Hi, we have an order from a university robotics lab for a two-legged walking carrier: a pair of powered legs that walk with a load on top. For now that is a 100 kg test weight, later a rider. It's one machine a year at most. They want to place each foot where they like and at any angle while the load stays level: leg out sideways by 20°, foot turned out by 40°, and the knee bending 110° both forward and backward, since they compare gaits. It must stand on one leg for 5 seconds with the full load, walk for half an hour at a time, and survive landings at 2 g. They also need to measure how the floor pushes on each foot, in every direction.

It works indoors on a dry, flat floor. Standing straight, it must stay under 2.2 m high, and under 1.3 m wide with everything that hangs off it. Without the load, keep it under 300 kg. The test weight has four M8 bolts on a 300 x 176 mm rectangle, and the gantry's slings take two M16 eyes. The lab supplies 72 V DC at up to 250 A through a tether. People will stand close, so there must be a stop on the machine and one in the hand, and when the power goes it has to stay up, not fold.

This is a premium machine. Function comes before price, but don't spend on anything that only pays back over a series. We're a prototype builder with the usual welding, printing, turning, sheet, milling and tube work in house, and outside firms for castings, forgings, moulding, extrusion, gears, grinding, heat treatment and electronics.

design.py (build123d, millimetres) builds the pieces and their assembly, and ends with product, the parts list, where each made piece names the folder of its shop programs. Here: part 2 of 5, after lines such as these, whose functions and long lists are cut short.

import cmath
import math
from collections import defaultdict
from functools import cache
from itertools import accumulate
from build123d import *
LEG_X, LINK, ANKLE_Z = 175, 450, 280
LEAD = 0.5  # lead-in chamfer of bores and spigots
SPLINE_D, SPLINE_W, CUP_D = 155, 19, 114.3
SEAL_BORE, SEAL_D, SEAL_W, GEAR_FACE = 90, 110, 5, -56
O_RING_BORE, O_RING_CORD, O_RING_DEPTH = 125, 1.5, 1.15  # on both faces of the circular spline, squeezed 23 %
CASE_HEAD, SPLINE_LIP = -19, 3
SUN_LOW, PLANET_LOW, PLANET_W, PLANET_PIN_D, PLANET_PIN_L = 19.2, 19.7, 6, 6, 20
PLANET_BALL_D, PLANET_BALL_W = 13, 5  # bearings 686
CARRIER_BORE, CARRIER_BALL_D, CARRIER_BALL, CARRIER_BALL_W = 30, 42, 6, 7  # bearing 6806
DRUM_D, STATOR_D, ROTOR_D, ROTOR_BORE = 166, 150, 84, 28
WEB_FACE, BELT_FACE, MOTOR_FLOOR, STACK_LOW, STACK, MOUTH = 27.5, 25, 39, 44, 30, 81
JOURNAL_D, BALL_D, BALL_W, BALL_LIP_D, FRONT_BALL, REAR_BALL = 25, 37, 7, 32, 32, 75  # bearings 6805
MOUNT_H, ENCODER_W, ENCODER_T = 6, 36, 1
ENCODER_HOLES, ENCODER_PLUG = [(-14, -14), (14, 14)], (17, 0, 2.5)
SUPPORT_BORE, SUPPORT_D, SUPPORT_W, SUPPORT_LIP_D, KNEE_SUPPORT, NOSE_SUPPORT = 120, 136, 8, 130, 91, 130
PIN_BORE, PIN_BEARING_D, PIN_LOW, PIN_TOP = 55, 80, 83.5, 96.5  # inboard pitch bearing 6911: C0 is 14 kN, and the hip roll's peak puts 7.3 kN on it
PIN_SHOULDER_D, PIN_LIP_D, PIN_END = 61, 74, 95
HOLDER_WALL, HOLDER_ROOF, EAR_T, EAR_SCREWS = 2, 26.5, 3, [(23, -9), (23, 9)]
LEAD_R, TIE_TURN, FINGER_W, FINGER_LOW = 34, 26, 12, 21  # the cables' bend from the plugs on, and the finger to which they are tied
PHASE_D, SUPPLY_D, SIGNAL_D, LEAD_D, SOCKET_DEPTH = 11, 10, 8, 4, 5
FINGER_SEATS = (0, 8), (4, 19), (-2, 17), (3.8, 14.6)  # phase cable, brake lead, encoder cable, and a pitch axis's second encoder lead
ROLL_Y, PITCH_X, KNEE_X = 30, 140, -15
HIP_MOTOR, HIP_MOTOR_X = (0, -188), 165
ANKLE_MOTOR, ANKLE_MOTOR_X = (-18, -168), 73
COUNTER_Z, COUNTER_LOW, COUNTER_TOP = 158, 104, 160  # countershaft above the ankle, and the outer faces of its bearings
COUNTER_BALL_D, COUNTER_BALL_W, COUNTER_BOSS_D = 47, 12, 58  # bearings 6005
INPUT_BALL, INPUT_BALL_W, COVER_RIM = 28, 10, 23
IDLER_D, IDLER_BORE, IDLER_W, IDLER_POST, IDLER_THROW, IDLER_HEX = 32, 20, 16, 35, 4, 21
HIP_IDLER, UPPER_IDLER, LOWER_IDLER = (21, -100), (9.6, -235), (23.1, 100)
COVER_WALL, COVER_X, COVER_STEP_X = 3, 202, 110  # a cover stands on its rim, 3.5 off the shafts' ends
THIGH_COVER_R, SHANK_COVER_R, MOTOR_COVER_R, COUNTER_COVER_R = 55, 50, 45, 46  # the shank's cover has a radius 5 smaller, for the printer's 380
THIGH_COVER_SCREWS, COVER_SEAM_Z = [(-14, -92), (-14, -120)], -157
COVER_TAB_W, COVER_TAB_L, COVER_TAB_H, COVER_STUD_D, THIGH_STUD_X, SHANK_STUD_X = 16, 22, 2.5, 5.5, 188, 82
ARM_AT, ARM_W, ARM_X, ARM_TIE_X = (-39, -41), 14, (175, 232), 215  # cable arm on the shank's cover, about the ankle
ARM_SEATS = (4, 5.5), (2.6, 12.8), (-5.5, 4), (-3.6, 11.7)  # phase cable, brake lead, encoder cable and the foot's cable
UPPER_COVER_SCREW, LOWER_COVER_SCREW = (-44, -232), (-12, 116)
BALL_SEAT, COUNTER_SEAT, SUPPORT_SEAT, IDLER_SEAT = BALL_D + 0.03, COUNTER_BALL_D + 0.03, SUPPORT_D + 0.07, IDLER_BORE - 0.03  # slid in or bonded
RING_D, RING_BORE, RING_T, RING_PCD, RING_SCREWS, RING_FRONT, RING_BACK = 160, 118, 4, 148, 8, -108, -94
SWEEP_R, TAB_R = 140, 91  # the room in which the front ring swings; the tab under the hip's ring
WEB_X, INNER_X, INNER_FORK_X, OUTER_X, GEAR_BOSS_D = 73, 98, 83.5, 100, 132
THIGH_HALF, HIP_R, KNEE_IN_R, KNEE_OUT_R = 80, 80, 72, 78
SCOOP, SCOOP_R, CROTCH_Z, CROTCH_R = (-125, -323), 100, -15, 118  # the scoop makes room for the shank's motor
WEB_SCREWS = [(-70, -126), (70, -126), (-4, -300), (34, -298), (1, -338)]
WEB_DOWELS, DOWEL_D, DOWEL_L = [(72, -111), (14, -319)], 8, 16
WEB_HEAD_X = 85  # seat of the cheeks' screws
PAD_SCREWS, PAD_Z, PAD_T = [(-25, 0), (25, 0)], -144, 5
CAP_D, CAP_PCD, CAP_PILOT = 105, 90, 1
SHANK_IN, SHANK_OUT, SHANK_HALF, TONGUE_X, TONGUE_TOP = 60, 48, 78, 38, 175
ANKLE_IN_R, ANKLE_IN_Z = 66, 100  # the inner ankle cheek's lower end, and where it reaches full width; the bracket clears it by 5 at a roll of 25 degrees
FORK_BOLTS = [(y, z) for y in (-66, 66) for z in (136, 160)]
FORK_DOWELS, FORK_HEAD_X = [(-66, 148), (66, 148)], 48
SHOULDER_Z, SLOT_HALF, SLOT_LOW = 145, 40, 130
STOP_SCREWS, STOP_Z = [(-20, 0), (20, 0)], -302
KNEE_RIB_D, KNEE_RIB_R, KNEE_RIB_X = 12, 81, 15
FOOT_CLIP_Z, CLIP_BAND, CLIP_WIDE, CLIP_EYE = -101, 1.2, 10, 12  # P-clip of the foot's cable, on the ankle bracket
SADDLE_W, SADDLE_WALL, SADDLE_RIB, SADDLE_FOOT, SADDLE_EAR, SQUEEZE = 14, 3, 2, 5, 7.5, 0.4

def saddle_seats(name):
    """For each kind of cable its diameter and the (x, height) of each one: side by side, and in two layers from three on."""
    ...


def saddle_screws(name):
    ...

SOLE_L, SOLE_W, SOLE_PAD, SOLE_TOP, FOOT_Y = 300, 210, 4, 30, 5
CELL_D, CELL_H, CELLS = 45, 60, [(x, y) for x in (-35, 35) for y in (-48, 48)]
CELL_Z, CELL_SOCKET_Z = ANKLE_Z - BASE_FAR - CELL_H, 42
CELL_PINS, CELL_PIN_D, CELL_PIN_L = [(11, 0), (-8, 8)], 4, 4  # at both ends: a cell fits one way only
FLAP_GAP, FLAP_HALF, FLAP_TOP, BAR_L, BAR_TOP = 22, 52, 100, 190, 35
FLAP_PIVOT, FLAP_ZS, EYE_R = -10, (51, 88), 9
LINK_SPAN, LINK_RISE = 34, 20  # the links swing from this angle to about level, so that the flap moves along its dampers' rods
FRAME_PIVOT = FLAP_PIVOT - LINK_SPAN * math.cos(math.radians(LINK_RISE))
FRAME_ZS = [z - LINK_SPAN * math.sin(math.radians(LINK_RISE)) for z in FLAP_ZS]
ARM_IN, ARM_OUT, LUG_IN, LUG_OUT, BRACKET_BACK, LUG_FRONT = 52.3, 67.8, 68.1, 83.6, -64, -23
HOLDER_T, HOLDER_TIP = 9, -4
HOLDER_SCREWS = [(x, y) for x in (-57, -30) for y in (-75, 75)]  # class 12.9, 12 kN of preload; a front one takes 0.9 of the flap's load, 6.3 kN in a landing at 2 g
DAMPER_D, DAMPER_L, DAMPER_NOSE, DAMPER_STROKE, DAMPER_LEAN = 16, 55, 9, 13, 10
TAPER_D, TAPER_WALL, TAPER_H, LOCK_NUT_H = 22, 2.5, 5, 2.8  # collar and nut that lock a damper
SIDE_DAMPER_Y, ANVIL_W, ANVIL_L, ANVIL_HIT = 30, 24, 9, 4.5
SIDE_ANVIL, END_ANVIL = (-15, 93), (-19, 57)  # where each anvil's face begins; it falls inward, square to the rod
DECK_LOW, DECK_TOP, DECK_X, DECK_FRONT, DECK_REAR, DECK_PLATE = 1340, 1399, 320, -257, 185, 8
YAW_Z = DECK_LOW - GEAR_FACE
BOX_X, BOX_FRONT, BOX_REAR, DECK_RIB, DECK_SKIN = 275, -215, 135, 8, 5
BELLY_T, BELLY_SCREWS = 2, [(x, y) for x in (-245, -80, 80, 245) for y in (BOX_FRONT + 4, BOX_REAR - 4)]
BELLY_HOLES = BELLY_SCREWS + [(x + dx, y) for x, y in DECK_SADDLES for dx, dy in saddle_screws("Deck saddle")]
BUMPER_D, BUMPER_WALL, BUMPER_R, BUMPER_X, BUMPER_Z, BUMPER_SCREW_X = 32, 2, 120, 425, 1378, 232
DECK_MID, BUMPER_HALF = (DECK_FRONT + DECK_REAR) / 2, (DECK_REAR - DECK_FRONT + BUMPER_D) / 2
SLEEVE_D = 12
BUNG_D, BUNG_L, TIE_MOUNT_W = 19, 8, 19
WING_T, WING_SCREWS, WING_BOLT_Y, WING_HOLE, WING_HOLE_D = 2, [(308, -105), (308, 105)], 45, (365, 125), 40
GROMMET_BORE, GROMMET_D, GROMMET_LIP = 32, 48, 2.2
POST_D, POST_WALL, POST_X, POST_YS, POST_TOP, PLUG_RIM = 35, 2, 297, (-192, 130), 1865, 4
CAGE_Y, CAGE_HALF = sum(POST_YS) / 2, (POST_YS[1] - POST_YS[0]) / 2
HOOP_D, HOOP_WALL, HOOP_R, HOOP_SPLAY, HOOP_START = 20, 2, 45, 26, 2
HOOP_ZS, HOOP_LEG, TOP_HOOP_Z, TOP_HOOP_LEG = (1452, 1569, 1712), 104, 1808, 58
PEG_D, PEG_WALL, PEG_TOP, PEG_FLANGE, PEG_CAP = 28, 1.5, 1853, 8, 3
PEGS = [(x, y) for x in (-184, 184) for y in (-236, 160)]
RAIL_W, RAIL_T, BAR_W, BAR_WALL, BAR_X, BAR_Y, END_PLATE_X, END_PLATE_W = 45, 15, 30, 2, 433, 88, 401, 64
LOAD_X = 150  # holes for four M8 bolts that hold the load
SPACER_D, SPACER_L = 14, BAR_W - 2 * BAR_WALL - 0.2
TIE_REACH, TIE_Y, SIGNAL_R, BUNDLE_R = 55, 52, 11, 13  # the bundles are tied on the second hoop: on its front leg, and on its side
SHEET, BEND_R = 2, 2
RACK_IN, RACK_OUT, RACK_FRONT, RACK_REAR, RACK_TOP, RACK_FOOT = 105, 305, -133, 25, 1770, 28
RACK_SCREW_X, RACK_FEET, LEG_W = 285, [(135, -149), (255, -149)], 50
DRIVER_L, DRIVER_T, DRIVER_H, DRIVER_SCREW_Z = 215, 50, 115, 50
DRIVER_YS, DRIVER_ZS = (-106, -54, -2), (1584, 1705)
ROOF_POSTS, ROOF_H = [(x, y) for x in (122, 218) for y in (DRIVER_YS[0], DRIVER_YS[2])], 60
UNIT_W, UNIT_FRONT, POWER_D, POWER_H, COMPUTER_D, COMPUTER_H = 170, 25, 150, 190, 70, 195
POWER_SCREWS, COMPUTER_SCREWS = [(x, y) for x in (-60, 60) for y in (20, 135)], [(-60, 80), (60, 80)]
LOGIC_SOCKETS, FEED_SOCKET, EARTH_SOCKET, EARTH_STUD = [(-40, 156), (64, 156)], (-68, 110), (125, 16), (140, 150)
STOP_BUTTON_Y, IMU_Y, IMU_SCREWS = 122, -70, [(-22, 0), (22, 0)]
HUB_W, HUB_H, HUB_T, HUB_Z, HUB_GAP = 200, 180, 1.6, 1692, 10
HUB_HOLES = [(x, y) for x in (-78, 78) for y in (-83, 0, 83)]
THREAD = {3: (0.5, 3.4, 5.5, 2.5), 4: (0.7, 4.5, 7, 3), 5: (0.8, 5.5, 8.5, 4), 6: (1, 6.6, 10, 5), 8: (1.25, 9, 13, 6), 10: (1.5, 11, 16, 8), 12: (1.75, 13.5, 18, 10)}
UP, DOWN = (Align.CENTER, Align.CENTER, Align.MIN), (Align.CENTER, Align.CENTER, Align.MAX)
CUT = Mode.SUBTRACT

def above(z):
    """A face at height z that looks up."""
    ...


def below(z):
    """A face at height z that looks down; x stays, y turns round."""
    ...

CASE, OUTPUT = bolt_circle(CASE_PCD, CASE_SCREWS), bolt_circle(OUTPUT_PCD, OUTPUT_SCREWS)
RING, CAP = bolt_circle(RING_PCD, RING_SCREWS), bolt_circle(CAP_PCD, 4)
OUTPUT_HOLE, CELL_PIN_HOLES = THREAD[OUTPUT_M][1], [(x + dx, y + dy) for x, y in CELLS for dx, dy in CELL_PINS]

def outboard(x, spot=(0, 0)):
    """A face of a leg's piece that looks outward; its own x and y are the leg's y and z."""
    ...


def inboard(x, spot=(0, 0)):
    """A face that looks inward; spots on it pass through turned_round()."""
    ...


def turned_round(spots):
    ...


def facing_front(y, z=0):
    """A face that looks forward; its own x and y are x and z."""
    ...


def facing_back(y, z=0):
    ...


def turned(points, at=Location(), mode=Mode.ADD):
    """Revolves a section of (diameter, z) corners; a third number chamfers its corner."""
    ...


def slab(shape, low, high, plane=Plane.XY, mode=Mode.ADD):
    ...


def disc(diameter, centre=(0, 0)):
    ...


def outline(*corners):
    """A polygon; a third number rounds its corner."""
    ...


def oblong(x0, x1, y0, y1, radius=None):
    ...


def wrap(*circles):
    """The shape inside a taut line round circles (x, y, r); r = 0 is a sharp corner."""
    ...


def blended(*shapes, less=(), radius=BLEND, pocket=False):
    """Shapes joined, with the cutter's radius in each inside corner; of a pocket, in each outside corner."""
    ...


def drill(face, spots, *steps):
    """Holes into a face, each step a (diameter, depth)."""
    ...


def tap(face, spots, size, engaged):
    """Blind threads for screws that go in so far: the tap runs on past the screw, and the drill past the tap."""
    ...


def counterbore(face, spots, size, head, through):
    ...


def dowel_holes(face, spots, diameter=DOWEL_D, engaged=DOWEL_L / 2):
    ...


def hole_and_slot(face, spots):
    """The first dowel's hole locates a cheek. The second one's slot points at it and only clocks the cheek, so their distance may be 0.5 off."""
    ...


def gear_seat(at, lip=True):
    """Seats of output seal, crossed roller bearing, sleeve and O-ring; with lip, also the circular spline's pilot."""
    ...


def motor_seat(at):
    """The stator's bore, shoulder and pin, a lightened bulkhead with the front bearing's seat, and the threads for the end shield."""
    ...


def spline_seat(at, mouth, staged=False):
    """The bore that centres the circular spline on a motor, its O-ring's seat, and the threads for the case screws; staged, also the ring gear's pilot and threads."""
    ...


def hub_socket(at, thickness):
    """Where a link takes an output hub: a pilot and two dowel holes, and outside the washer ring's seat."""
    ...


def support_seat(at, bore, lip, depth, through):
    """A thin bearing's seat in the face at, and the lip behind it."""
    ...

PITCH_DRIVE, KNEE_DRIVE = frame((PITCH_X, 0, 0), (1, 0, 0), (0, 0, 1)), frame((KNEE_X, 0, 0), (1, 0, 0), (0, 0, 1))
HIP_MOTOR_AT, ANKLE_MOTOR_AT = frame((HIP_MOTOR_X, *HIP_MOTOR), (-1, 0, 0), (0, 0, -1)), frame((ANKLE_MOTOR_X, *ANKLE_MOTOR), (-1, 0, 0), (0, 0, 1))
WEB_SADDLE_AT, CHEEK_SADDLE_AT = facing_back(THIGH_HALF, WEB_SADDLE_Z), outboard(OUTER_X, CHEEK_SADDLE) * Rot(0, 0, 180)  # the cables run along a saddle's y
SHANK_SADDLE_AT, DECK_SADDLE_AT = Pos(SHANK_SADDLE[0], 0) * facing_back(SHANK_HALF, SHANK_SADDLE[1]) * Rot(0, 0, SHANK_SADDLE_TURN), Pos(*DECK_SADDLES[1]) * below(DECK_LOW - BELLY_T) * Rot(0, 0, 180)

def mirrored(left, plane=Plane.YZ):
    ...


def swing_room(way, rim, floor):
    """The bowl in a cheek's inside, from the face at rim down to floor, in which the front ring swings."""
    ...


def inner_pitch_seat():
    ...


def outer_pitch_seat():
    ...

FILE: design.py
def flutes(centre, angles, low, high):
    """Hollows in a motor's drum, between the shield's screws."""
    for turn in angles:
        slab(Pos(*centre) * Rot(0, 0, turn) * disc(32, (DRUM_D / 2 + 12, 0)), low, high, Plane.YZ, CUT)


def idler_screw(idler):
    return idler[0], idler[1] + IDLER_THROW


@cache
def make_left_inner_cheek():
    with BuildPart() as cheek:
        slab(wrap((0, 0, HIP_R), (30 - THIGH_HALF, -145, 30), (*SCOOP, -SCOOP_R), (0, -LINK, KNEE_IN_R), (THIGH_HALF - 60, -300, 60)), -INNER_X, -WEB_X, Plane.YZ)
        swing_room(-1, WEB_X, INNER_FORK_X)
        inner_pitch_seat()
        hub_socket(Pos(0, 0, -LINK) * KNEE_DRIVE, INNER_X - WEB_X)
        slab(blended(disc(116, (0, -50)), less=[disc(CAP_D + 14)], radius=6, pocket=True), -INNER_X, 5 - INNER_X, Plane.YZ, CUT)
        slab(outline((-58, -138, 14), (70, -138, 14), (70, -284, 14), (-14, -284, 14), (-20, -240, 60), (-58, -178, 30)), -INNER_X, -WEB_X - 6, Plane.YZ, CUT)  # cable pocket
        slab(outline((-42, -148, 20), (58, -148, 20), (58, -270, 20), (-2, -270, 20), (-42, -186, 20)), -INNER_X, -WEB_X, Plane.YZ, CUT)  # window to brake and encoder
        slab(outline((26, -316, 11), (68, -306, 11), (62, -396, 11), (-22, -384, 11), (-20, -354, 11), (22, -352, 11)), -INNER_X, -WEB_X - 6, Plane.YZ, CUT)
        turned([(0, 2), (84, 2), (88, 0), (88, -1), (0, -1)], outboard(-INNER_X, (0, -LINK)), CUT)
        drill(inboard(-INNER_X), [(0, LINK)], (10, INNER_X - WEB_X))
        with BuildSketch() as hollow:
            with BuildLine() as arc:
                CenterArc((0, -LINK), 58, 145, 250)
            SlotArc(arc.edge(), 21)
        slab(hollow.sketch, -WEB_X - 15, -WEB_X, Plane.YZ, CUT)  # lightening
        counterbore(inboard(-INNER_X), turned_round(WEB_SCREWS), 8, INNER_X - WEB_HEAD_X, INNER_X - WEB_X)
        hole_and_slot(outboard(-WEB_X), WEB_DOWELS)
    return cheek.part


@cache
def make_right_inner_cheek():
    return mirrored(make_left_inner_cheek())


@cache
def make_left_outer_cheek():
    hip, drum, mouth = (0, 0, HIP_R), (*HIP_MOTOR, DRUM_D / 2), HIP_MOTOR_X - MOUTH
    with BuildPart() as cheek:
        slab(wrap(hip, drum, (*SCOOP, -SCOOP_R), (0, -LINK, KNEE_OUT_R), drum), WEB_X, OUTER_X, Plane.YZ)
        slab(wrap(hip, drum), OUTER_X, PITCH_X, Plane.YZ)
        swing_room(1, WEB_X, OUTER_X)
        outer_pitch_seat()
        slab(disc(DRUM_D + 3, HIP_MOTOR), WEB_X, mouth, Plane.YZ, CUT)
        flutes(HIP_MOTOR, (180, 225, 270, 315), OUTER_X, PITCH_X)
        motor_seat(HIP_MOTOR_AT)
        for way in (1, -1):  # lightening
            slab(outline((way * 40, -76, 11), (way * 74, -46, 11), (way * 74, -113, 11), (way * 40, -113, 11)), OUTER_X + 8, PITCH_X, Plane.YZ, CUT)
        slab(disc(180, (0, -LINK)), WEB_X, WEB_X + 2, Plane.YZ, CUT)
        race = KNEE_X + KNEE_SUPPORT + SUPPORT_W
        support_seat(inboard(WEB_X + 2, (0, -LINK)), SUPPORT_SEAT, SUPPORT_LIP_D, race - WEB_X - 2, OUTER_X - WEB_X - 2)
        slab(disc(SUPPORT_D, (0, -LINK)) - disc(RING_BORE, (0, -LINK)), race + 0.5, race + RING_T, Plane.YZ)  # a rib shields the bearing and shuts its floating ring in
        slab(outline((26, -316, 11), (70, -306, 11), (68, -346, 11), (24, -346, 11)), WEB_X + 10, OUTER_X, Plane.YZ, CUT)
        counterbore(outboard(PITCH_X), WEB_SCREWS[:2], 8, 20, PITCH_X - WEB_X)
        counterbore(outboard(OUTER_X), WEB_SCREWS[2:], 8, OUTER_X - WEB_HEAD_X, OUTER_X - WEB_X)
        hole_and_slot(inboard(WEB_X), turned_round(WEB_DOWELS))
        tap(outboard(PITCH_X), [idler_screw(HIP_IDLER)], 5, 8)
        tap(outboard(PITCH_X), THIGH_COVER_SCREWS, 4, 7)
        tap(CHEEK_SADDLE_AT, saddle_screws("Knee saddle"), 4, 7)
    return cheek.part


@cache
def make_right_outer_cheek():
    return mirrored(make_left_outer_cheek())


@cache
def make_left_web():
    half, top = THIGH_HALF, -100
    with BuildPart() as web:
        slab(outline((-half, top), (-half, -157), (-43, -238, 15), (-16, -296, 40), (-22, -336, 4), (2, -358, 4), (half, -275, 20), (half, top), (half - 4, top), (60, top - 11), (60, -147, 12), (half - 6, -160, 12),
                     (half - 6, -262, 12), (52, -283, 12), (-12, -283, 12), (-36, -230, 20), (-60, -172, 20), (-60, top)), -WEB_X, WEB_X, Plane.YZ)
        slab(disc(2 * CROTCH_R, (0, CROTCH_Z)), 0, half, Plane.XZ, CUT)
        slab(outline((-58, top), (-58, -113, 11), (-34, -130, 11), (34, -130, 11), (58, -113, 11), (58, top)), -half, 0, Plane.XZ, CUT)  # room for back plate and front ring
        with BuildSketch() as vents:
            with Locations((0, -268)):
                SlotOverall(72, 11)
            with Locations((60, -196)):
                SlotOverall(26, 9, rotation=90)
        slab(vents.sketch, 0, half, Plane.XZ, CUT)
        slab(oblong(-10, 45, -360, -326, 5), 17, half, Plane.XZ, CUT)  # notch in the lower lip
        slab(oblong(-50, 50, -380, -292, 12), -half, 10, Plane.XZ, CUT)  # lightening
        slab(oblong(-56, 56, -226, -166, 20), -half, -half + 10, Plane.XZ, CUT)  # cable way
        slab(oblong(-18, 18, -72, -30, 11), -172, top, mode=CUT)  # the hip roll's cables lie in it when the thigh is right up
        drill(WEB_SADDLE_AT, saddle_screws("Cable saddle"), (4, 20))
        for face, flip in ((outboard(WEB_X), list), (inboard(-WEB_X), turned_round)):
            tap(face, flip(WEB_SCREWS), 8, 13)
            dowel_holes(face, flip(WEB_DOWELS))
        tap(facing_front(-half, PAD_Z), PAD_SCREWS, 4, 7)
    return web.part


@cache
def make_right_web():
    return mirrored(make_left_web())


def saddle_clamp(name):
    """Each kind of cable has a groove that is SQUEEZE lower than its stack, so the screws press the jackets on to the link."""
    groups, screws = saddle_seats(name), saddle_screws(name)
    reach = screws[1][0]

    def groove(d, seats):
        left, right, top = min(seats)[0], max(seats)[0], max(height for x, height in seats)
        crown = [seat for seat in seats if seat[1] == top]
        rim = sorted({min(crown), max(crown), *[seat for seat in seats if not min(crown)[0] <= seat[0] <= max(crown)[0]]}, reverse=True)
        return wrap((left - d / 2, 0, 0), (right + d / 2, 0, 0), *[(x, height - SQUEEZE, d / 2) for x, height in rim])

    wide, high = reach - SADDLE_EAR + SADDLE_WALL, max(height + d / 2 for d, seats in groups for x, height in seats) + SADDLE_WALL
    with BuildPart() as saddle:
        slab(oblong(-reach - 5, reach + 5, 0, SADDLE_FOOT), -SADDLE_W / 2, SADDLE_W / 2, Plane.XZ)
        slab(outline((-wide, 0), (wide, 0), (wide, high, 6), (-wide, high, 6)), -SADDLE_W / 2, SADDLE_W / 2, Plane.XZ)
        for d, seats in groups:
            slab(groove(d, seats), -SADDLE_W / 2, SADDLE_W / 2, Plane.XZ, CUT)
        drill(above(SADDLE_FOOT), screws, (4.5, SADDLE_FOOT))
    return saddle.part


@cache
def make_cable_saddle():
    return saddle_clamp("Cable saddle")


@cache
def make_knee_saddle():
    return saddle_clamp("Knee saddle")


@cache
def make_shank_saddle():
    return saddle_clamp("Shank saddle")


@cache
def make_deck_saddle():
    return saddle_clamp("Deck saddle")


@cache
def make_stop_pad():
    """No end stop: the controller ends the hip's range before yoke and thigh meet."""
    with BuildPart() as pad:
        slab(oblong(-41, 41, -11, 11, 1.5), 0, PAD_T)
        drill(above(PAD_T), PAD_SCREWS, (4.5, PAD_T))
    return pad.part


@cache
def make_left_shank():
    """One block holds the knee's motor and the ankle's pitch motor."""
    skirt, ring, ribs, mouth, seam = KNEE_X + CASE_HEAD, KNEE_X + 7, KNEE_X + 40, KNEE_X + MOUTH, ANKLE_MOTOR_X - MOUTH
    shin = outline((-68, -20), (-68, -120), (-SHANK_HALF, -200), (-SHANK_HALF, -340), (SHANK_HALF, -340), (SHANK_HALF, -250, 60), (64, -110, 60), (64, -20))
    neck, drum, motor = oblong(-68, 64, -92, -20, 3), disc(DRUM_D), disc(DRUM_D, ANKLE_MOTOR)
    bulge = disc(DRUM_D + 8, ANKLE_MOTOR)
    with BuildPart() as shank:
        slab(blended(shin, bulge) - disc(SPLINE_D + 8) - oblong(-90, 90, -56, 0), -SHANK_IN, skirt, Plane.YZ)
        slab(blended(shin, bulge, disc(DRUM_D - 4)), skirt, ring, Plane.YZ)
        slab(blended(shin, motor, drum), seam, SHANK_OUT, Plane.YZ)
        slab(blended(neck, drum), SHANK_OUT, mouth, Plane.YZ)
        slab(blended(disc(DRUM_D - 4), disc(KNEE_RIB_D, (-KNEE_RIB_R, 0))), skirt, ring, Plane.YZ)  # a rib runs along the drum's front
        slab(blended(drum, disc(KNEE_RIB_D, (-KNEE_RIB_R, 0))), ring, KNEE_RIB_X, Plane.YZ)
        flutes((0, 0), range(0, 181, 45), ribs, mouth)
        flutes(ANKLE_MOTOR, [180], ring, SHANK_OUT)
        slab(disc(2 * SWEEP_R, (0, -LINK)), -SHANK_IN, SHANK_OUT, Plane.YZ, CUT)
        slab(oblong(-90, 90, -LINK, TONGUE_TOP + 0.2 - LINK), -SHANK_IN, -TONGUE_X, Plane.YZ, CUT)
        slab(disc(DRUM_D + 2, ANKLE_MOTOR), -SHANK_IN, seam, Plane.YZ, CUT)
        slab(outline((-70, -252, 11), (-70, -274, 11), (-54, -282, 11), (-54, -304, 11), (0, -298), (54, -304, 11), (54, -282, 11), (70, -274, 11), (70, -218, 11), (24, -258, 30)), -SHANK_IN, SHANK_OUT - 8, Plane.YZ, CUT)
        slab(disc(24, (45, -88)), -SHANK_IN, SHANK_OUT - 8, Plane.YZ, CUT)  # lightening
        motor_seat(KNEE_DRIVE)
        spline_seat(KNEE_DRIVE, CASE_HEAD, staged=True)
        motor_seat(ANKLE_MOTOR_AT)
        drill(outboard(SHANK_OUT, (0, -LINK)), FORK_BOLTS, (9, SHANK_OUT + TONGUE_X))
        dowel_holes(outboard(SHANK_OUT, (0, -LINK)), FORK_DOWELS)
        dowel_holes(inboard(-TONGUE_X, (0, -LINK)), turned_round(FORK_DOWELS))
        tap(outboard(SHANK_OUT), [idler_screw(UPPER_IDLER)], 5, 8)
        tap(outboard(SHANK_OUT), [UPPER_COVER_SCREW], 4, 7)
        tap(facing_front(-SHANK_HALF, STOP_Z), STOP_SCREWS, 4, 7)
        tap(SHANK_SADDLE_AT, saddle_screws("Shank saddle"), 4, 7)
    return shank.part


@cache
def make_right_shank():
    return mirrored(make_left_shank())


@cache
def make_shin_plate():
    with BuildPart() as plate:
        slab(oblong(-47, 47, -20, 8, 2), 0, PAD_T)
        drill(above(PAD_T), STOP_SCREWS, (4.5, PAD_T))
    return plate.part


@cache
def make_inner_ankle_cheek():
    with BuildPart() as cheek:
        slab(wrap((0, 0, ANKLE_IN_R), (SHANK_HALF, ANKLE_IN_Z, 0), (SHANK_HALF, TONGUE_TOP, 0), (-SHANK_HALF, TONGUE_TOP, 0), (-SHANK_HALF, ANKLE_IN_Z, 0)), -INNER_X, -TONGUE_X, Plane.YZ)
        slab(outline((-INNER_X, -90), (-TONGUE_X, -90), (-TONGUE_X, 190), (-SHANK_IN, 190), (-SHANK_IN, 160, 40), (-INNER_X, 101, 50)), -90, 90, Plane.XZ, Mode.INTERSECT)
        swing_room(-1, TONGUE_X, INNER_FORK_X)
        inner_pitch_seat()
        slab(blended(disc(96, (0, 36)), less=[disc(CAP_D + 14)], radius=6, pocket=True), -INNER_X, 4 - INNER_X, Plane.YZ, CUT)
        counterbore(inboard(-INNER_X), turned_round(FORK_BOLTS), 8, INNER_X - FORK_HEAD_X, INNER_X - TONGUE_X)
        hole_and_slot(outboard(-TONGUE_X), FORK_DOWELS)
    return cheek.part


def shoulder(gap=0):
    """The outer ankle cheek seen from the front."""
    return outline((SHANK_OUT, -90), (PITCH_X, -90), (PITCH_X, SHOULDER_Z + gap), (72 + gap, SHOULDER_Z + gap, 38), (54 + gap, 210 + gap), (SHANK_OUT, 210 + gap))


@cache
def make_outer_ankle_cheek():
    side, boss = wrap((0, 0, HIP_R), (SHANK_HALF, 210, 0), (-SHANK_HALF, 210, 0)), disc(COUNTER_BOSS_D, (0, COUNTER_Z))
    with BuildPart() as cheek:
        slab(side, SHANK_OUT, PITCH_X, Plane.YZ)
        slab(shoulder(), -90, 90, Plane.XZ, Mode.INTERSECT)
        slab(oblong(-SLOT_HALF, SLOT_HALF, SLOT_LOW, 230, 14), SHANK_OUT, COUNTER_LOW - 2, Plane.YZ, CUT)  # room for the upper belt
        slab(blended(oblong(-SLOT_HALF - 2, SLOT_HALF + 2, 100, SHOULDER_Z), boss), COUNTER_LOW - 2, PITCH_X, Plane.YZ)
        slab(boss, PITCH_X, COUNTER_TOP, Plane.YZ)
        swing_room(1, SHANK_OUT, OUTER_X)
        outer_pitch_seat()
        for y in (-71, 36):  # lightening
            slab(oblong(y, y + 35, 82, 134, 11), OUTER_X + 8, PITCH_X, Plane.YZ, CUT)
        support_seat(outboard(COUNTER_TOP, (0, COUNTER_Z)), COUNTER_SEAT, COUNTER_BALL_D - 5, COUNTER_TOP - COUNTER_LOW, COUNTER_TOP - COUNTER_LOW + 2)
        tap(inboard(SHANK_OUT), turned_round(FORK_BOLTS), 8, 14)
        hole_and_slot(inboard(SHANK_OUT), turned_round(FORK_DOWELS))
        for y in (1, -1):  # it serves both legs
            tap(outboard(PITCH_X), [(y * LOWER_IDLER[0], idler_screw(LOWER_IDLER)[1])], 5, 8)
            tap(outboard(PITCH_X), [(y * LOWER_COVER_SCREW[0], LOWER_COVER_SCREW[1])], 4, 7)
    return cheek.part


def cover_post(spot, foot, top):
    slab(disc(13, spot), foot, top, Plane.YZ)
    counterbore(outboard(top), [spot], 4, top - foot - 5, top - foot)


def on_input_cover(centre):
    """The rim steps up on to a pitch gear's input cover, and stands on it between the case screws."""
    slab(disc(RING_D + 2, centre), PITCH_X, PITCH_X + COVER_RIM, Plane.YZ, CUT)
    drill(outboard(PITCH_X + COVER_RIM + 9.5, centre), CASE, (15, 12))


def cover_tab(centre, radius, x):
    """The raised tab on a cover's top."""
    slab(Pos(*centre) * oblong(-COVER_TAB_W / 2, COVER_TAB_W / 2, radius - 2, radius + COVER_TAB_H, 1), x, x + COVER_TAB_L, Plane.YZ)


def cover_stud(centre, radius, x):
    turned([(0, -1), (COVER_STUD_D, -1), (COVER_STUD_D, 1.5, 0.6), (0, 1.5)], Pos(x, *centre) * facing_front(-radius))


def cover_seam(side, z, low, high):
    slab(Pos(0, z) * oblong(-80, 80, -0.5, 0.5) - side(0.6), low, high, Plane.YZ, CUT)


@cache
def make_left_thigh_cover():
    def side(inset):
        return wrap((0, 0, THIGH_COVER_R - inset), (*HIP_MOTOR, MOTOR_COVER_R - inset))

    with BuildPart() as cover:
        slab(side(0), PITCH_X, COVER_X, Plane.YZ)
        fillet(cover.edges().group_by(Axis.X)[-1], 3)
        slab(side(COVER_WALL), PITCH_X, COVER_X - COVER_WALL, Plane.YZ, CUT)
        on_input_cover((0, 0))
        for z in (0, COVER_SEAM_Z):
            cover_seam(side, z, PITCH_X, COVER_X)
        cover_tab((0, 0), THIGH_COVER_R, PITCH_X + COVER_RIM + 5)
        cover_stud((0, -4), THIGH_COVER_R, THIGH_STUD_X)
        slab(disc(20, THIGH_COVER_SCREWS[0]), COVER_X, COVER_X + 3, Plane.YZ)
        for spot, top in zip(THIGH_COVER_SCREWS, (COVER_X + 3, COVER_X)):
            cover_post(spot, PITCH_X, top)
    return cover.part


@cache
def make_right_thigh_cover():
    return mirrored(make_left_thigh_cover())


@cache
def make_left_shank_cover():
    counter, ankle, rim = (0, COUNTER_Z - LINK), (0, -LINK), SHANK_OUT + 10

    def upper(inset):
        return wrap((*ANKLE_MOTOR, MOTOR_COVER_R - inset), (*counter, COUNTER_COVER_R - inset))

    def shell(inset, mode):
        slab(upper(inset), rim - inset, COVER_STEP_X - inset, Plane.YZ, mode)
        slab(wrap((*counter, COUNTER_COVER_R - inset), (*ankle, SHANK_COVER_R - inset)), rim - inset, COVER_X - inset, Plane.YZ, mode)

    with BuildPart() as cover:
        shell(0, Mode.ADD)
        fillet(cover.edges().group_by(Axis.X)[-1], 3)
        shell(COVER_WALL, CUT)
        slab(Pos(0, -LINK) * shoulder(1), -60, 60, Plane.XZ, CUT)
        on_input_cover(ankle)
        for turn in (10, 90, 170):  # three feet carry the motor's end on the shank
            slab(Pos(*ANKLE_MOTOR) * Rot(0, 0, turn) * oblong(MOTOR_COVER_R - 5, MOTOR_COVER_R - 0.5, -5, 5), SHANK_OUT, rim + 5, Plane.YZ)
        cover_seam(upper, ANKLE_MOTOR[1] + 1, rim + 6, COVER_STEP_X)
        cover_tab(ANKLE_MOTOR, MOTOR_COVER_R, rim)
        cover_stud((ANKLE_MOTOR[0], ANKLE_MOTOR[1] - 4), MOTOR_COVER_R - 0.5, SHANK_STUD_X)
        y, floor = ARM_AT[0], ARM_AT[1] + ARM_W / 2 - LINK
        slab(oblong(*ARM_X, floor - ARM_W, floor), -y - ARM_W / 2, -y + ARM_W / 2, Plane.XZ)
        for way in (1, -1):  # the tie of the ankle's loop passes through the arm
            slab(Pos(ARM_TIE_X + way * 10.2, y) * oblong(-1.1, 1.1, -2.4, 2.4), floor - ARM_W, floor, mode=CUT)
        cover_post(UPPER_COVER_SCREW, SHANK_OUT, COVER_STEP_X)
        cover_post((LOWER_COVER_SCREW[0], LOWER_COVER_SCREW[1] - LINK), PITCH_X, COVER_X)
    return cover.part


@cache
def make_right_shank_cover():
    return mirrored(make_left_shank_cover())

@cache
def make_encoder_cap():
    """Its pilot centres the sensor over the magnet, and shuts the bearing's floating ring in"""
    pilot = PIN_LIP_D - 0.3
    with BuildPart() as cap:
        turned([(0, -CAP_PILOT), (pilot, -CAP_PILOT, 0.3), (pilot, 0), (CAP_D, 0), (CAP_D, 8, 1), (CAP_D - 7, 8), (CAP_D - 7, 4), (60, 4), (60, 12, 2), (0, 12)])
        with Locations(above(4)), PolarLocations(39, 4):
            Box(22, 5, 4, align=UP)
        slab(disc(54), -CAP_PILOT, 9.5, mode=CUT)
        for spot in ENCODER_HOLES:
            slab(disc(7.5, spot), ENCODER_T, 9.5)
        drill(below(ENCODER_T), turned_round(ENCODER_HOLES), (2.3, 9.5))
        slab(oblong(20, CAP_D, -3.5, 3.5), 3, 12, mode=CUT)  # the cable's way
        drill(above(12), [(0, 0)], (12, 3))
        drill(above(4), CAP, (4.5, 4))
    return cap.part


# Foot.
FLAPS = {"toe": (-90, SOLE_L / 2), "heel": (90, SOLE_L / 2), "left": (0, SOLE_W / 2), "right": (180, SOLE_W / 2)}
FLAP_AT = {name: Rot(0, 0, turn) * Pos(edge + FLAP_GAP, 0) for name, (turn, edge) in FLAPS.items()}
LEAN = Rot(0, -DAMPER_LEAN, 0)
SIDE_DAMPERS = [Pos(SIDE_ANVIL[0], y, SIDE_ANVIL[1]) * LEAN * Pos(-ANVIL_HIT, 0) for y in (-SIDE_DAMPER_Y, SIDE_DAMPER_Y)]
END_DAMPER = Pos(END_ANVIL[0], 0, END_ANVIL[1]) * LEAN * Pos(-ANVIL_HIT, 0)


def sole_outline(inset=0):
    return oblong(inset - SOLE_W / 2, SOLE_W / 2 - inset, inset - SOLE_L / 2, SOLE_L / 2 - inset, 18 - inset)


@cache
def make_sole():
    with BuildPart() as sole:
        slab(sole_outline(), SOLE_PAD, SOLE_TOP)
        for spot in CELLS:
            slab(disc(CELL_D, spot), SOLE_TOP, CELL_Z)
        middle = blended(oblong(-98, 98, -21, 21), oblong(-98, -62, -64, 64), oblong(62, 98, -64, 64), radius=11, pocket=True)
        for pocket in (oblong(-64, 64, -143, -76, 11), middle, oblong(-64, 64, 76, 143, 11)):
            slab(pocket, SOLE_PAD + 5, SOLE_TOP, mode=CUT)
        for at in FLAP_AT.values():
            tap(at * above(SOLE_TOP), HOLDER_SCREWS, 6, 11)
        drill(below(SOLE_PAD), CELLS, (30, CELL_Z - 13 - SOLE_PAD), (9, CELL_Z - SOLE_PAD))
        dowel_holes(above(CELL_Z), CELL_PIN_HOLES, CELL_PIN_D, CELL_PIN_L)
    return sole.part


@cache
def make_sole_pad():
    with BuildPart() as pad:
        slab(sole_outline(2), 0, SOLE_PAD)
        drill(above(SOLE_PAD), CELLS, (30, SOLE_PAD))
    return pad.part


@cache
def make_flap_bracket():
    with BuildPart() as bracket:
        slab(oblong(BRACKET_BACK, LUG_FRONT, -LUG_OUT, LUG_OUT), SOLE_TOP, FLAP_TOP)
        slab(oblong(FRAME_PIVOT - EYE_R - 3, 0, -LUG_IN, LUG_IN), SOLE_TOP, FLAP_TOP, mode=CUT)
        slab(oblong(-58, 58, SOLE_TOP + 10, FLAP_TOP - 10, 12), BRACKET_BACK, FRAME_PIVOT, Plane.YZ, CUT)
        drill(above(FLAP_TOP), HOLDER_SCREWS, (6.6, FLAP_TOP - SOLE_TOP))
        drill(facing_front(-LUG_OUT), [(FRAME_PIVOT, z) for z in FRAME_ZS], (8, 2 * LUG_OUT))
    return bracket.part


@cache
def make_damper_holder():
    """The outer two threads serve the side flaps, the middle one toe and heel. The flap stops under it."""
    half = [(HOLDER_TIP, FLAP_HALF, 6), (LUG_FRONT, LUG_OUT, 6), (BRACKET_BACK, LUG_OUT, 3)]
    with BuildPart() as holder:
        slab(outline(*half, *[(x, -y, radius) for x, y, radius in half[::-1]]), FLAP_TOP, FLAP_TOP + HOLDER_T)
        drill(above(FLAP_TOP + HOLDER_T), HOLDER_SCREWS, (6.6, HOLDER_T))
        for at in (*SIDE_DAMPERS, END_DAMPER):
            drill(at * above(70), [(0, 0)], (DAMPER_D, 70))  # M16 x 1.5
    return holder.part


@cache
def make_damper_collar():
    """Gives a damper's lock nut a square seat"""
    with BuildPart() as collar:
        slab(disc(TAPER_D) - disc(TAPER_D - 2 * TAPER_WALL), -TAPER_H, TAPER_H)
        split(bisect_by=Plane(Rot(0, DAMPER_LEAN, 0)))
    return collar.part


@cache
def make_flap_link():
    span = LINK_SPAN
    with BuildPart() as link:
        slab(wrap((0, 0, EYE_R), (span, 0, EYE_R)), -ARM_OUT, ARM_OUT, Plane.XZ)
        slab(oblong(4, span + 20, -ARM_IN, ARM_IN, 5.5), -EYE_R, EYE_R, mode=CUT)  # the web clears the end damper over the whole swing
        drill(facing_front(-ARM_OUT), [(span, 0)], (8, 2 * ARM_OUT))
        for face in (facing_front(-ARM_OUT), facing_back(ARM_OUT)):
            tap(face, [(0, 0)], 6, 11)
    return link.part


@cache
def make_flap():
    half, top = FLAP_HALF, SIDE_ANVIL[1]

    def anvil(start, y):
        """Its face is square to the damper's rod"""
        x, z = start
        tip = x - ANVIL_L, z - ANVIL_L * math.tan(math.radians(DAMPER_LEAN))
        slab(outline((-14, z), start, tip, (tip[0], z - 11), (-14, z - 11)), -y - ANVIL_W / 2, -y + ANVIL_W / 2, Plane.XZ)

    with BuildPart() as flap:
        slab(blended(oblong(-BAR_L / 2, BAR_L / 2, 6, BAR_TOP, 3), oblong(-half, half, 20, top), radius=3.5), -15, 0, Plane.YZ)
        slab(oblong(-half, half, top, FLAP_TOP), -7, 0, Plane.YZ)
        slab(oblong(-BAR_L / 2, BAR_L / 2, 6, BAR_TOP, 3), 0, 8, Plane.YZ)
        for y in (-SIDE_DAMPER_Y, SIDE_DAMPER_Y):
            anvil(SIDE_ANVIL, y)
        anvil(END_ANVIL, 0)
        slab(oblong(5 - BAR_L / 2, BAR_L / 2 - 5, 11, BAR_TOP - 5, 5.5), -15, 3, Plane.YZ, CUT)
        slab(oblong(-34, 34, END_ANVIL[1] + 3, top - 14, 5.5), -15, -5, Plane.YZ, CUT)
        with BuildSketch() as grooves:
            for k in range(9):
                with Locations((0, 42 + 6.5 * k)):
                    SlotOverall(46 if 1 < k < 8 else 98, 3.5)
        slab(grooves.sketch, -1, 0, Plane.YZ, CUT)
        drill(outboard(0), [(y, 42) for y in (-42, -14, 14, 42)], (7, 2.5))
        pivots = [(FLAP_PIVOT, z) for z in FLAP_ZS]
        tap(facing_front(-half), pivots, 6, 11)
        tap(facing_back(half), turned_round(pivots), 6, 11)
    return flap.part


FLAP_PAD, PAD_L = [(-15, 0), (6, 0), (9, 1), (11, 3), (12, 6), (12, 27), (8, 27), (8, 6), (-15, 6)], BAR_L - 6


@cache
def make_flap_pad():
    with BuildPart() as pad:
        slab(outline(*FLAP_PAD), -PAD_L / 2, PAD_L / 2, Plane.XZ)
    return pad.part


# Deck and cage.
YAW_AT = {side: Pos(side * LEG_X, 0, YAW_Z) * Rot(0, 0, 90) for side in (1, -1)}
UNIT_AT, BUMPER_LOW = Pos(0, UNIT_FRONT, DECK_TOP), BUMPER_Z - BUMPER_D / 2
CORNER_POSTS = [(x, y) for x in (-POST_X, POST_X) for y in POST_YS]
LEG_FOOT = [(RACK_SCREW_X + x, RACK_REAR + 16) for x in (-6, 6)]
DRIVER_X = RACK_IN + SHEET
TIES = [Pos(POST_X, POST_YS[0], HOOP_ZS[1]) * Rot(0, 0, HOOP_SPLAY) * Pos(TIE_REACH, 0), Pos(POST_X + HOOP_LEG * math.cos(math.radians(HOOP_SPLAY)), TIE_Y, HOOP_ZS[1]) * Rot(0, 0, 90)]


def both_sides(spots):
    return [(side * x, y) for side in (1, -1) for x, y in spots]


@cache
def make_deck():
    """A plate on a ribbed box, with both yaw gears' seats."""
    box, plate, rib, half = oblong(-BOX_X, BOX_X, BOX_FRONT, BOX_REAR, 20), DECK_TOP - DECK_PLATE, DECK_RIB, DECK_SKIN / 2
    lugs = [oblong(x - 11, x + 11, DECK_FRONT, DECK_REAR) for x in (-BUMPER_SCREW_X, BUMPER_SCREW_X)]
    lugs += [oblong(-DECK_X, DECK_X, DECK_MID + y - 11, DECK_MID + y + 11) for x, y in WING_SCREWS]
    with BuildPart() as deck:
        slab(oblong(-DECK_X, DECK_X, DECK_FRONT, DECK_REAR, 20), plate, DECK_TOP)
        slab(blended(box, *lugs), BUMPER_LOW, plate)
        slab(box, DECK_LOW, BUMPER_LOW)
        for side in (1, -1):
            boss = disc(RING_D, (side * LEG_X, 0))
            for x0, x1 in ((half, LEG_X - half), (LEG_X + half, BOX_X - rib)):
                for y0, y1 in ((BOX_FRONT + rib, -half if x0 < LEG_X else -50), (half if x0 < LEG_X else 50, BOX_REAR - rib)):
                    slab(blended(oblong(*sorted((side * x0, side * x1)), y0, y1), less=[boss], radius=12, pocket=True), DECK_LOW, DECK_TOP - DECK_SKIN, mode=CUT)
            gear_seat(YAW_AT[side])
            counterbore(YAW_AT[side] * below(GEAR_FACE), CASE, 8, CASE_HEAD - GEAR_FACE, -GEAR_FACE)
        top = above(DECK_TOP)
        drill(top, CORNER_POSTS, (13.5, DECK_PLATE))
        drill(top, PEGS, (11, DECK_PLATE))
        drill(top, [(x, UNIT_FRONT + y) for x, y in POWER_SCREWS], (5.5, DECK_PLATE))
        drill(top, [EARTH_STUD], (6, DECK_PLATE))
        drill(top, both_sides(RACK_FEET + LEG_FOOT) + [(x, IMU_Y) for x, y in IMU_SCREWS], (4, DECK_PLATE))
        tap(below(DECK_LOW), turned_round(BELLY_HOLES), 4, 8)
        tap(below(BUMPER_LOW), turned_round(both_sides([(x, DECK_MID + y) for x, y in WING_SCREWS])), 6, 13)
        tap(facing_front(DECK_FRONT), both_sides([(BUMPER_SCREW_X, BUMPER_Z)]), 6, 13)
        tap(facing_back(DECK_REAR), both_sides([(BUMPER_SCREW_X, -BUMPER_Z)]), 6, 13)
    return deck.part


@cache
def make_belly_plate():
    with BuildPart() as plate:
        slab(oblong(-BOX_X, BOX_X, BOX_FRONT - 2, BOX_REAR + 2, 20), 0, BELLY_T)
        drill(above(BELLY_T), both_sides([(LEG_X, 0)]), (RING_D, BELLY_T))
        drill(above(BELLY_T), BELLY_HOLES, (4.5, BELLY_T))
    return plate.part


@cache
def make_wing():
    """Fills the room between deck and bumper, and joins the bumper's halves."""
    half = BUMPER_HALF - 20
    with BuildPart() as wing:
        slab(outline((DECK_X - 24, -half, 5), (BUMPER_X + 10, -half, BUMPER_R), (BUMPER_X + 10, half, BUMPER_R), (DECK_X - 24, half, 5)), 0, WING_T)
        drill(above(WING_T), WING_SCREWS + [(BUMPER_X, y) for y in (-WING_BOLT_Y, WING_BOLT_Y)], (6.6, WING_T))
        drill(above(WING_T), [WING_HOLE, *turned_round([WING_HOLE])], (WING_HOLE_D, WING_T))
    return wing.part


def tube(corners, radius, diameter, wall):
    with BuildLine() as path:
        FilletPolyline(*corners, radius=radius)
    for edge in path.edges():
        with BuildSketch(Plane(edge @ 0, x_dir=(0, 0, 1), z_dir=edge % 0)) as section:
            Circle(diameter / 2)
            Circle(diameter / 2 - wall, mode=CUT)
        if edge.geom_type == GeomType.LINE:
            extrude(section.sketch, edge.length)
        else:
            revolve(section.sketch, Axis(edge.arc_center, (edge % 0).cross(edge % 0.5)), math.degrees(edge.length / radius))


BUMPER_FRONT = facing_front(-BUMPER_HALF - BUMPER_D / 2)
SLEEVES = [[face * Pos(side * x, y) for side in (1, -1)] for face, x, y in ((BUMPER_FRONT, BUMPER_SCREW_X, 0), (above(BUMPER_D / 2), BUMPER_X, -WING_BOLT_Y))]
BUNGS = [Pos(side * (BUMPER_X - BUMPER_R), BUMPER_R - BUMPER_HALF) * Rot(0, 0, side * 30) * facing_front(-BUMPER_R - BUMPER_D / 2) for side in (1, -1)]
BUMPER_PATH = [(-BUMPER_X, -0.5), (-BUMPER_X, -BUMPER_HALF), (BUMPER_X, -BUMPER_HALF), (BUMPER_X, -0.5)]


@cache
def make_bumper():
    with BuildPart() as bumper:
        tube(BUMPER_PATH, BUMPER_R, BUMPER_D, BUMPER_WALL)
        for at in SLEEVES[0] + SLEEVES[1]:
            drill(at * above(1), [(0, 0)], (SLEEVE_D, BUMPER_D + 2))
        for at in BUNGS:
            drill(at * above(1), [(0, 0)], (BUNG_D, BUMPER_D / 2))
    return bumper.part


@cache
def make_bumper_sleeve():
    """Keeps a screw from crushing the tube"""
    with BuildPart() as sleeve:
        turned([(6.6, 0), (SLEEVE_D - 0.1, 0, LEAD), (SLEEVE_D - 0.1, -BUMPER_D, LEAD), (6.6, -BUMPER_D)])
    return sleeve.part


def hoop_path(leg):
    """From inside one corner post out, along the cage's side and into the other post."""
    out, along = math.cos(math.radians(HOOP_SPLAY)), math.sin(math.radians(HOOP_SPLAY))
    return [(reach * out, end * (CAGE_HALF - reach * along)) for reach, end in ((HOOP_START, -1), (leg, -1), (leg, 1), (HOOP_START, 1))]


@cache
def make_hoop():
    with BuildPart() as hoop:
        tube(hoop_path(HOOP_LEG), HOOP_R, HOOP_D, HOOP_WALL)
    return hoop.part


@cache
def make_top_hoop():
    with BuildPart() as hoop:
        tube(hoop_path(TOP_HOOP_LEG), HOOP_R, HOOP_D, HOOP_WALL)
    return hoop.part


@cache
def make_corner_post():
    with BuildPart() as post:
        slab(disc(POST_D) - disc(POST_D - 2 * POST_WALL), DECK_TOP + PLUG_RIM, POST_TOP)
        drill(outboard(POST_D / 2), [(0, z) for z in (*HOOP_ZS, TOP_HOOP_Z)], (HOOP_D, POST_D / 2))
    return post.part


@cache
def make_post_plug():
    inside = POST_D - 2 * POST_WALL - 0.3
    with BuildPart() as plug:
        turned([(12, 0), (POST_D + 5, 0), (POST_D + 5, PLUG_RIM, LEAD), (inside, PLUG_RIM), (inside, 30, 1), (12, 30)])
    return plug.part


@cache
def make_top_rail():
    with BuildPart() as rail:
        slab(oblong(-RAIL_W / 2, RAIL_W / 2, -CAGE_HALF - RAIL_W / 2, CAGE_HALF + RAIL_W / 2, 15), 0, RAIL_T)
        drill(above(RAIL_T), [(0, y) for y in (-BAR_Y, BAR_Y)], (9, RAIL_T))
    return rail.part


@cache
def make_top_bar():
    half = BAR_W / 2
    with BuildPart() as bar:
        slab(oblong(-half, half, -half, half) - oblong(BAR_WALL - half, half - BAR_WALL, BAR_WALL - half, half - BAR_WALL), -BAR_X, BAR_X, Plane.YZ)
        drill(above(half), both_sides([(x, 0) for x in (LOAD_X, POST_X, END_PLATE_X)]), (9, BAR_W))
    return bar.part


@cache
def make_bar_spacer():
    """Stands in a top bar round each bolt"""
    with BuildPart() as spacer:
        turned([(9, 0), (SPACER_D, 0, LEAD), (SPACER_D, SPACER_L, LEAD), (9, SPACER_L)])
    return spacer.part


@cache
def make_end_plate():
    with BuildPart() as plate:
        slab(oblong(-END_PLATE_W / 2, END_PLATE_W / 2, -BAR_Y - BAR_W / 2, BAR_Y + BAR_W / 2, 2), 0, RAIL_T)
        drill(above(RAIL_T), [(0, y) for y in (-BAR_Y, BAR_Y)], (9, RAIL_T))
        drill(above(RAIL_T), [(0, 0)], (17.5, RAIL_T))  # M16, for hanging the robot in a gantry
    return plate.part


@cache
def make_thin_post():
    with BuildPart() as post:
        slab(disc(PEG_D) - disc(PEG_D - 2 * PEG_WALL), DECK_TOP + PEG_FLANGE, PEG_TOP - PEG_CAP)
    return post.part


@cache
def make_post_foot():
    inside = PEG_D - 2 * PEG_WALL - 0.3
    with BuildPart() as foot:
        turned([(10, 0), (54, 0), (54, PEG_FLANGE, 1), (inside, PEG_FLANGE), (inside, 26, 1), (10, 26)])
    return foot.part


@cache
def make_post_cap():
    inside = PEG_D - 2 * PEG_WALL - 0.3
    with BuildPart() as cap:
        turned([(0, -12), (inside, -12, 1), (inside, 0), (PEG_D - 0.5, 0), (PEG_D - 0.5, PEG_CAP, 1), (0, PEG_CAP)])
    return cap.part


def angle(corner, first, second):
    """The section of a bent sheet: its outside corner, and the ends of its two legs from there."""
    a, b = math.copysign(SHEET, first), math.copysign(SHEET, second)
    return Pos(*corner) * outline((0, 0, BEND_R + SHEET), (first, 0), (first, b), (a, b, BEND_R), (a, second), (0, second))


RACK_WINDOWS = [(125, 281, z, z + 89) for z in (1511, 1650)] + [(125, 281, 1420, 1467)]
RACK_SIDE_WINDOWS = [(y, y + 48, z, z + 76) for y in (-112, -44) for z in (1545, 1666)]
RACK_NOTCH = (-62, 1492)  # room for the yaw motor
RACK_SIDE_SCREWS = [(y, z + k * DRIVER_SCREW_Z) for y in DRIVER_YS for z in DRIVER_ZS for k in (-1, 1)]
RACK_FRONT_SCREWS = [(RACK_SCREW_X, z + DRIVER_SCREW_Z) for z in DRIVER_ZS]
RACK_FRONT_HOLES = [(x, 1622) for x in (121, 204, 293)]
RACK_LOW, RACK_FOOT_X = DECK_TOP + BEND_R + SHEET + 4, (RACK_IN + 12, RACK_OUT - 32)


@cache
def make_left_rack():
    with BuildPart() as rack:
        slab(angle((RACK_IN, RACK_FRONT), RACK_OUT - RACK_IN, RACK_REAR - RACK_FRONT), RACK_LOW, RACK_TOP)
        slab(angle((RACK_FRONT + SHEET, DECK_TOP), -RACK_FOOT, RACK_LOW - DECK_TOP), *RACK_FOOT_X, Plane.YZ)
        slab(outline((RACK_NOTCH[0], DECK_TOP), (RACK_REAR + 9, DECK_TOP), (RACK_REAR + 9, RACK_NOTCH[1]), (*RACK_NOTCH, 8)), RACK_IN, DRIVER_X, Plane.YZ, CUT)
        for window in RACK_WINDOWS:
            slab(oblong(*window, 8), -RACK_FRONT - SHEET, -RACK_FRONT, Plane.XZ, CUT)
        for window in RACK_SIDE_WINDOWS:
            slab(oblong(*window, 8), RACK_IN, DRIVER_X, Plane.YZ, CUT)
        drill(outboard(DRIVER_X), RACK_SIDE_SCREWS, (4.5, SHEET))
        drill(facing_front(RACK_FRONT), RACK_FRONT_SCREWS, (4.5, SHEET))
        drill(facing_front(RACK_FRONT), RACK_FRONT_HOLES, (3.4, SHEET))
        drill(above(DECK_TOP + SHEET), RACK_FEET, (4.5, SHEET))
    return rack.part


@cache
def make_right_rack():
    return mirrored(make_left_rack())


@cache
def make_rack_leg():
    """Holds the rear drivers' outer ends"""
    with BuildPart() as leg:
        slab(angle((RACK_REAR - SHEET, DECK_TOP), RACK_FOOT, RACK_TOP - DECK_TOP), -LEG_W / 2, LEG_W / 2, Plane.YZ)
        drill(facing_back(RACK_REAR), [(0, -z) for x, z in RACK_FRONT_SCREWS], (4.5, SHEET))
        drill(above(DECK_TOP + SHEET), [(x - RACK_SCREW_X, y) for x, y in LEG_FOOT], (4.5, SHEET))
    return leg.part


ROOF_MID = [sum(spot[k] for spot in ROOF_POSTS) / 4 for k in (0, 1)]
ROOF_HOLES = [(x - ROOF_MID[0], y - ROOF_MID[1]) for x, y in ROOF_POSTS]


@cache
def make_rack_roof():
    with BuildPart() as roof:
        slab(oblong(-62, 62, -68, 68, 3), 0, SHEET)
        drill(above(SHEET), ROOF_HOLES, (4.5, SHEET))
    return roof.part


@cache
def make_hub_board():
    with BuildPart() as board:
        slab(oblong(-HUB_W / 2, HUB_W / 2, -HUB_H / 2, HUB_H / 2), 0, HUB_T)
        drill(above(HUB_T), HUB_HOLES, (3.2, HUB_T))
    return board.part


# Bought pieces.
def hexagon(across):
    with BuildSketch() as shape:
        RegularPolygon(across / 2, 6, major_radius=False)
    return shape.sketch


def shank_corners(size, length):
    return [(0, -length), (size, -length, min(0.12 * size, 0.6)), (size, 0)]


@cache
def make_cap_screw(size, length):
    head, key = THREAD[size][2:]
    with BuildPart() as screw:
        turned(shank_corners(size, length) + [(head, 0), (head, size, size / 10), (0, size)])
        slab(hexagon(key), 0.45 * size, size, mode=CUT)
    return screw.part


@cache
def make_button_screw(size, length):
    head, key = {4: (7.6, 2.5), 6: (10.5, 4)}[size]
    with BuildPart() as screw:
        turned(shank_corners(size, length) + [(head, 0), (head, 0.08 * size), (0.82 * head, 0.36 * size), (0.5 * head, 0.55 * size), (0, 0.55 * size)])
        slab(hexagon(key), 0.2 * size, size, mode=CUT)
    return screw.part


@cache
def make_countersunk_screw():
    with BuildPart() as screw:
        turned([(0, -10), (4, -10, 0.4), (4, -2.48), (8.96, 0), (0, 0)])
        slab(hexagon(2.5), -1.5, 0, mode=CUT)
    return screw.part


@cache
def make_tapping_screw():
    with BuildPart() as screw:
        turned([(0, -9.5), (0.6, -9.5), (2.9, -7.2), (2.9, 0), (5.5, 0), (5.5, 2.4, 1), (0, 2.4)])
    return screw.part


@cache
def make_bolt(size, length):
    across, high = {8: (13, 5.3), 16: (24, 10)}[size]
    with BuildPart() as bolt:
        turned(shank_corners(size, length) + [(0, 0)])
        slab(hexagon(across), 0, high)
    return bolt.part


@cache
def make_nut(size):
    """With a nylon insert."""
    across, high, top = {6: (10, 5.2, 7), 8: (13, 6.8, 9.2), 16: (24, 14.8, 19.6)}[size]
    with BuildPart() as nut:
        slab(hexagon(across) - disc(size), 0, high)
        turned([(size, high), (0.94 * across, high), (0.8 * across, top), (size, top)])
    return nut.part


@cache
def make_lock_nut():
    with BuildPart() as nut:
        slab(hexagon(19) - disc(DAMPER_D), 0, LOCK_NUT_H)
    return nut.part


@cache
def make_grommet():
    with BuildPart() as grommet:
        with Locations((0, 0, GROMMET_LIP / 2), (0, 0, -WING_T - GROMMET_LIP / 2)):
            Cylinder(GROMMET_D / 2, GROMMET_LIP)
        fillet(grommet.edges(), 0.4 * GROMMET_LIP)
        Cylinder(WING_HOLE_D / 2, WING_T, align=DOWN)  # the groove that the wing sits in
        Hole(GROMMET_BORE / 2)
        fillet(grommet.edges().filter_by(GeomType.CIRCLE).filter_by(lambda e: abs(e.radius - GROMMET_BORE / 2) < 0.01).group_by(lambda e: abs(e.arc_center.Z + WING_T / 2))[-1], 0.2 * GROMMET_LIP)
    return grommet.part


@cache
def make_cable_tie(bundle):
    """Closed round a hoop, which runs along x, and the bundle of that radius that crosses over it."""
    rise = HOOP_D / 2 + bundle

    def loop(grown):
        return wrap((0, 0, HOOP_D / 2 + grown), (3, rise, bundle + grown), (-3, rise, bundle + grown))

    with BuildPart() as tie:
        slab(loop(1.3) - loop(0), -2.4, 2.4, Plane.YZ)
        slab(oblong(bundle + 3.5, bundle + 8.5, rise - 4, rise + 4), -4, 4, Plane.YZ)
    return tie.part


def tight_tie(*circles):
    """A 3.6 tie, drawn tight round circles (x, z, r), with its head beside the first."""
    x, z, radius = circles[0]
    with BuildPart() as tie:
        slab(wrap(*[(a, b, r + 1.2) for a, b, r in circles]) - wrap(*circles), -1.8, 1.8, Plane.XZ)
        slab(oblong(x + radius + 0.8, x + radius + 4.6, z, z + 6.4), -3.1, 3.1, Plane.XZ)
    return tie.part


@cache
def make_motor_tie():
    corner, (phase, brake, signal, _) = FINGER_W / 2 - 1, FINGER_SEATS
    return tight_tie((*phase, PHASE_D / 2), (*brake, LEAD_D / 2), (corner, HOLDER_ROOF - 1, 1), (-corner, HOLDER_ROOF - 1, 1), (*signal, SIGNAL_D / 2))


@cache
def make_arm_tie():
    phase, brake, signal, foot = ARM_SEATS
    return tight_tie((*phase, PHASE_D / 2), (*brake, LEAD_D / 2), (*foot, SIGNAL_D / 2), (*signal, SIGNAL_D / 2), (-9, -ARM_W, 0.5), (9, -ARM_W, 0.5))


@cache
def make_cable_clip():
    """A P-clip, drawn shut; the cable runs along y."""
    middle = CLIP_BAND + SIGNAL_D / 2
    with BuildPart() as clip:
        slab(disc(2 * middle, (0, middle)) + oblong(0, CLIP_EYE + 5, 0, 2 * CLIP_BAND) - disc(SIGNAL_D - SQUEEZE, (0, middle)), -CLIP_WIDE / 2, CLIP_WIDE / 2, Plane.XZ)
        drill(above(2 * CLIP_BAND), [(CLIP_EYE, 0)], (4.4, 2 * CLIP_BAND))
    return clip.part


@cache
def make_o_ring():
    with BuildPart() as ring:
        Torus((O_RING_BORE + O_RING_CORD) / 2, O_RING_CORD / 2)
    return ring.part


@cache
def make_tie_mount():
    half = TIE_MOUNT_W / 2
    with BuildPart() as mount:
        slab(oblong(-half, half, -half, half, 1.5), 0, 1.5)
        slab(oblong(-6, 6, 1.5, 5) - oblong(-2.6, 2.6, 1.5, 3.2), -5, 5, Plane.XZ)
    return mount.part


@cache
def make_earth_lug():
    with BuildPart() as lug:
        slab(wrap((0, 0, 6.5), (-12, 0, 3.5)) - disc(6.4), 0, 1.2)
        slab(disc(7, (0, 3.6)), -22, -10, Plane.YZ)
    return lug.part


@cache
def make_pivot_screw():
    """The origin is the foot of its shoulder."""
    with BuildPart() as screw:
        turned(shank_corners(6, 11) + [(7.96, 0), (7.96, 16), (13, 16), (13, 21.5, 0.6), (0, 21.5)])
        slab(hexagon(4), 18, 21.5, mode=CUT)
    return screw.part


@cache
def make_standoff(size, length):
    with BuildPart() as post:
        turned(shank_corners(size, 2 * size) + [(0, 0)])
        slab(hexagon(THREAD[size][2]), 0, length)
        drill(above(length), [(0, 0)], (size, 2 * size + 1))
    return post.part


@cache
def make_ring(bore, outside, width):
    """A bearing's ring, a shim, bush, pin or magnet."""
    edge = min(0.3, (outside - bore) / 8, width / 5)
    with BuildPart() as ring:
        inside = [(bore, width, edge), (bore, 0, edge)] if bore else [(0, width), (0, 0)]
        turned(inside + [(outside, 0, edge), (outside, width, edge)])
    return ring.part


# Ball bearings: bore, outside, width, and the diameter at which the two rings are drawn to part.
BEARINGS = {"Motor bearing": (JOURNAL_D, BALL_D, BALL_W, 28.8), "Input bearing": (JOURNAL_D, BALL_D, INPUT_BALL_W, 28.8), "Support bearing": (SUPPORT_BORE, SUPPORT_D, SUPPORT_W, 127),
            "Trunnion bearing": (PIN_BORE, PIN_BEARING_D, PIN_TOP - PIN_LOW, 67), "Idler roller": (IDLER_BORE, IDLER_D, IDLER_W, 26), "Countershaft bearing": (JOURNAL_D, COUNTER_BALL_D, COUNTER_BALL_W, 32),
            "Carrier bearing": (CARRIER_BORE, CARRIER_BALL_D, CARRIER_BALL_W, 33.8), "Planet bearing": (PLANET_PIN_D, PLANET_BALL_D, PLANET_BALL_W, 8.2)}


def make_race(name, inner):
    bore, outside, width, parting = BEARINGS[name]
    return make_ring(bore, parting, width) if inner else make_ring(parting + 0.1, outside, width)


@cache
def make_carrier_race(inner):
    """The row of balls is drawn as one ridge on the inner ring"""
    bore, outside, width, parting = BEARINGS["Carrier bearing"]
    seat, race = (bore, parting) if inner else (outside, parting + 0.1)
    with BuildPart() as ring:
        turned([(seat, 0, 0.3), (race, 0), (race, width / 2 - 1.5), (race + 3, width / 2), (race, width / 2 + 1.5), (race, width), (seat, width, 0.3)])
    return ring.part
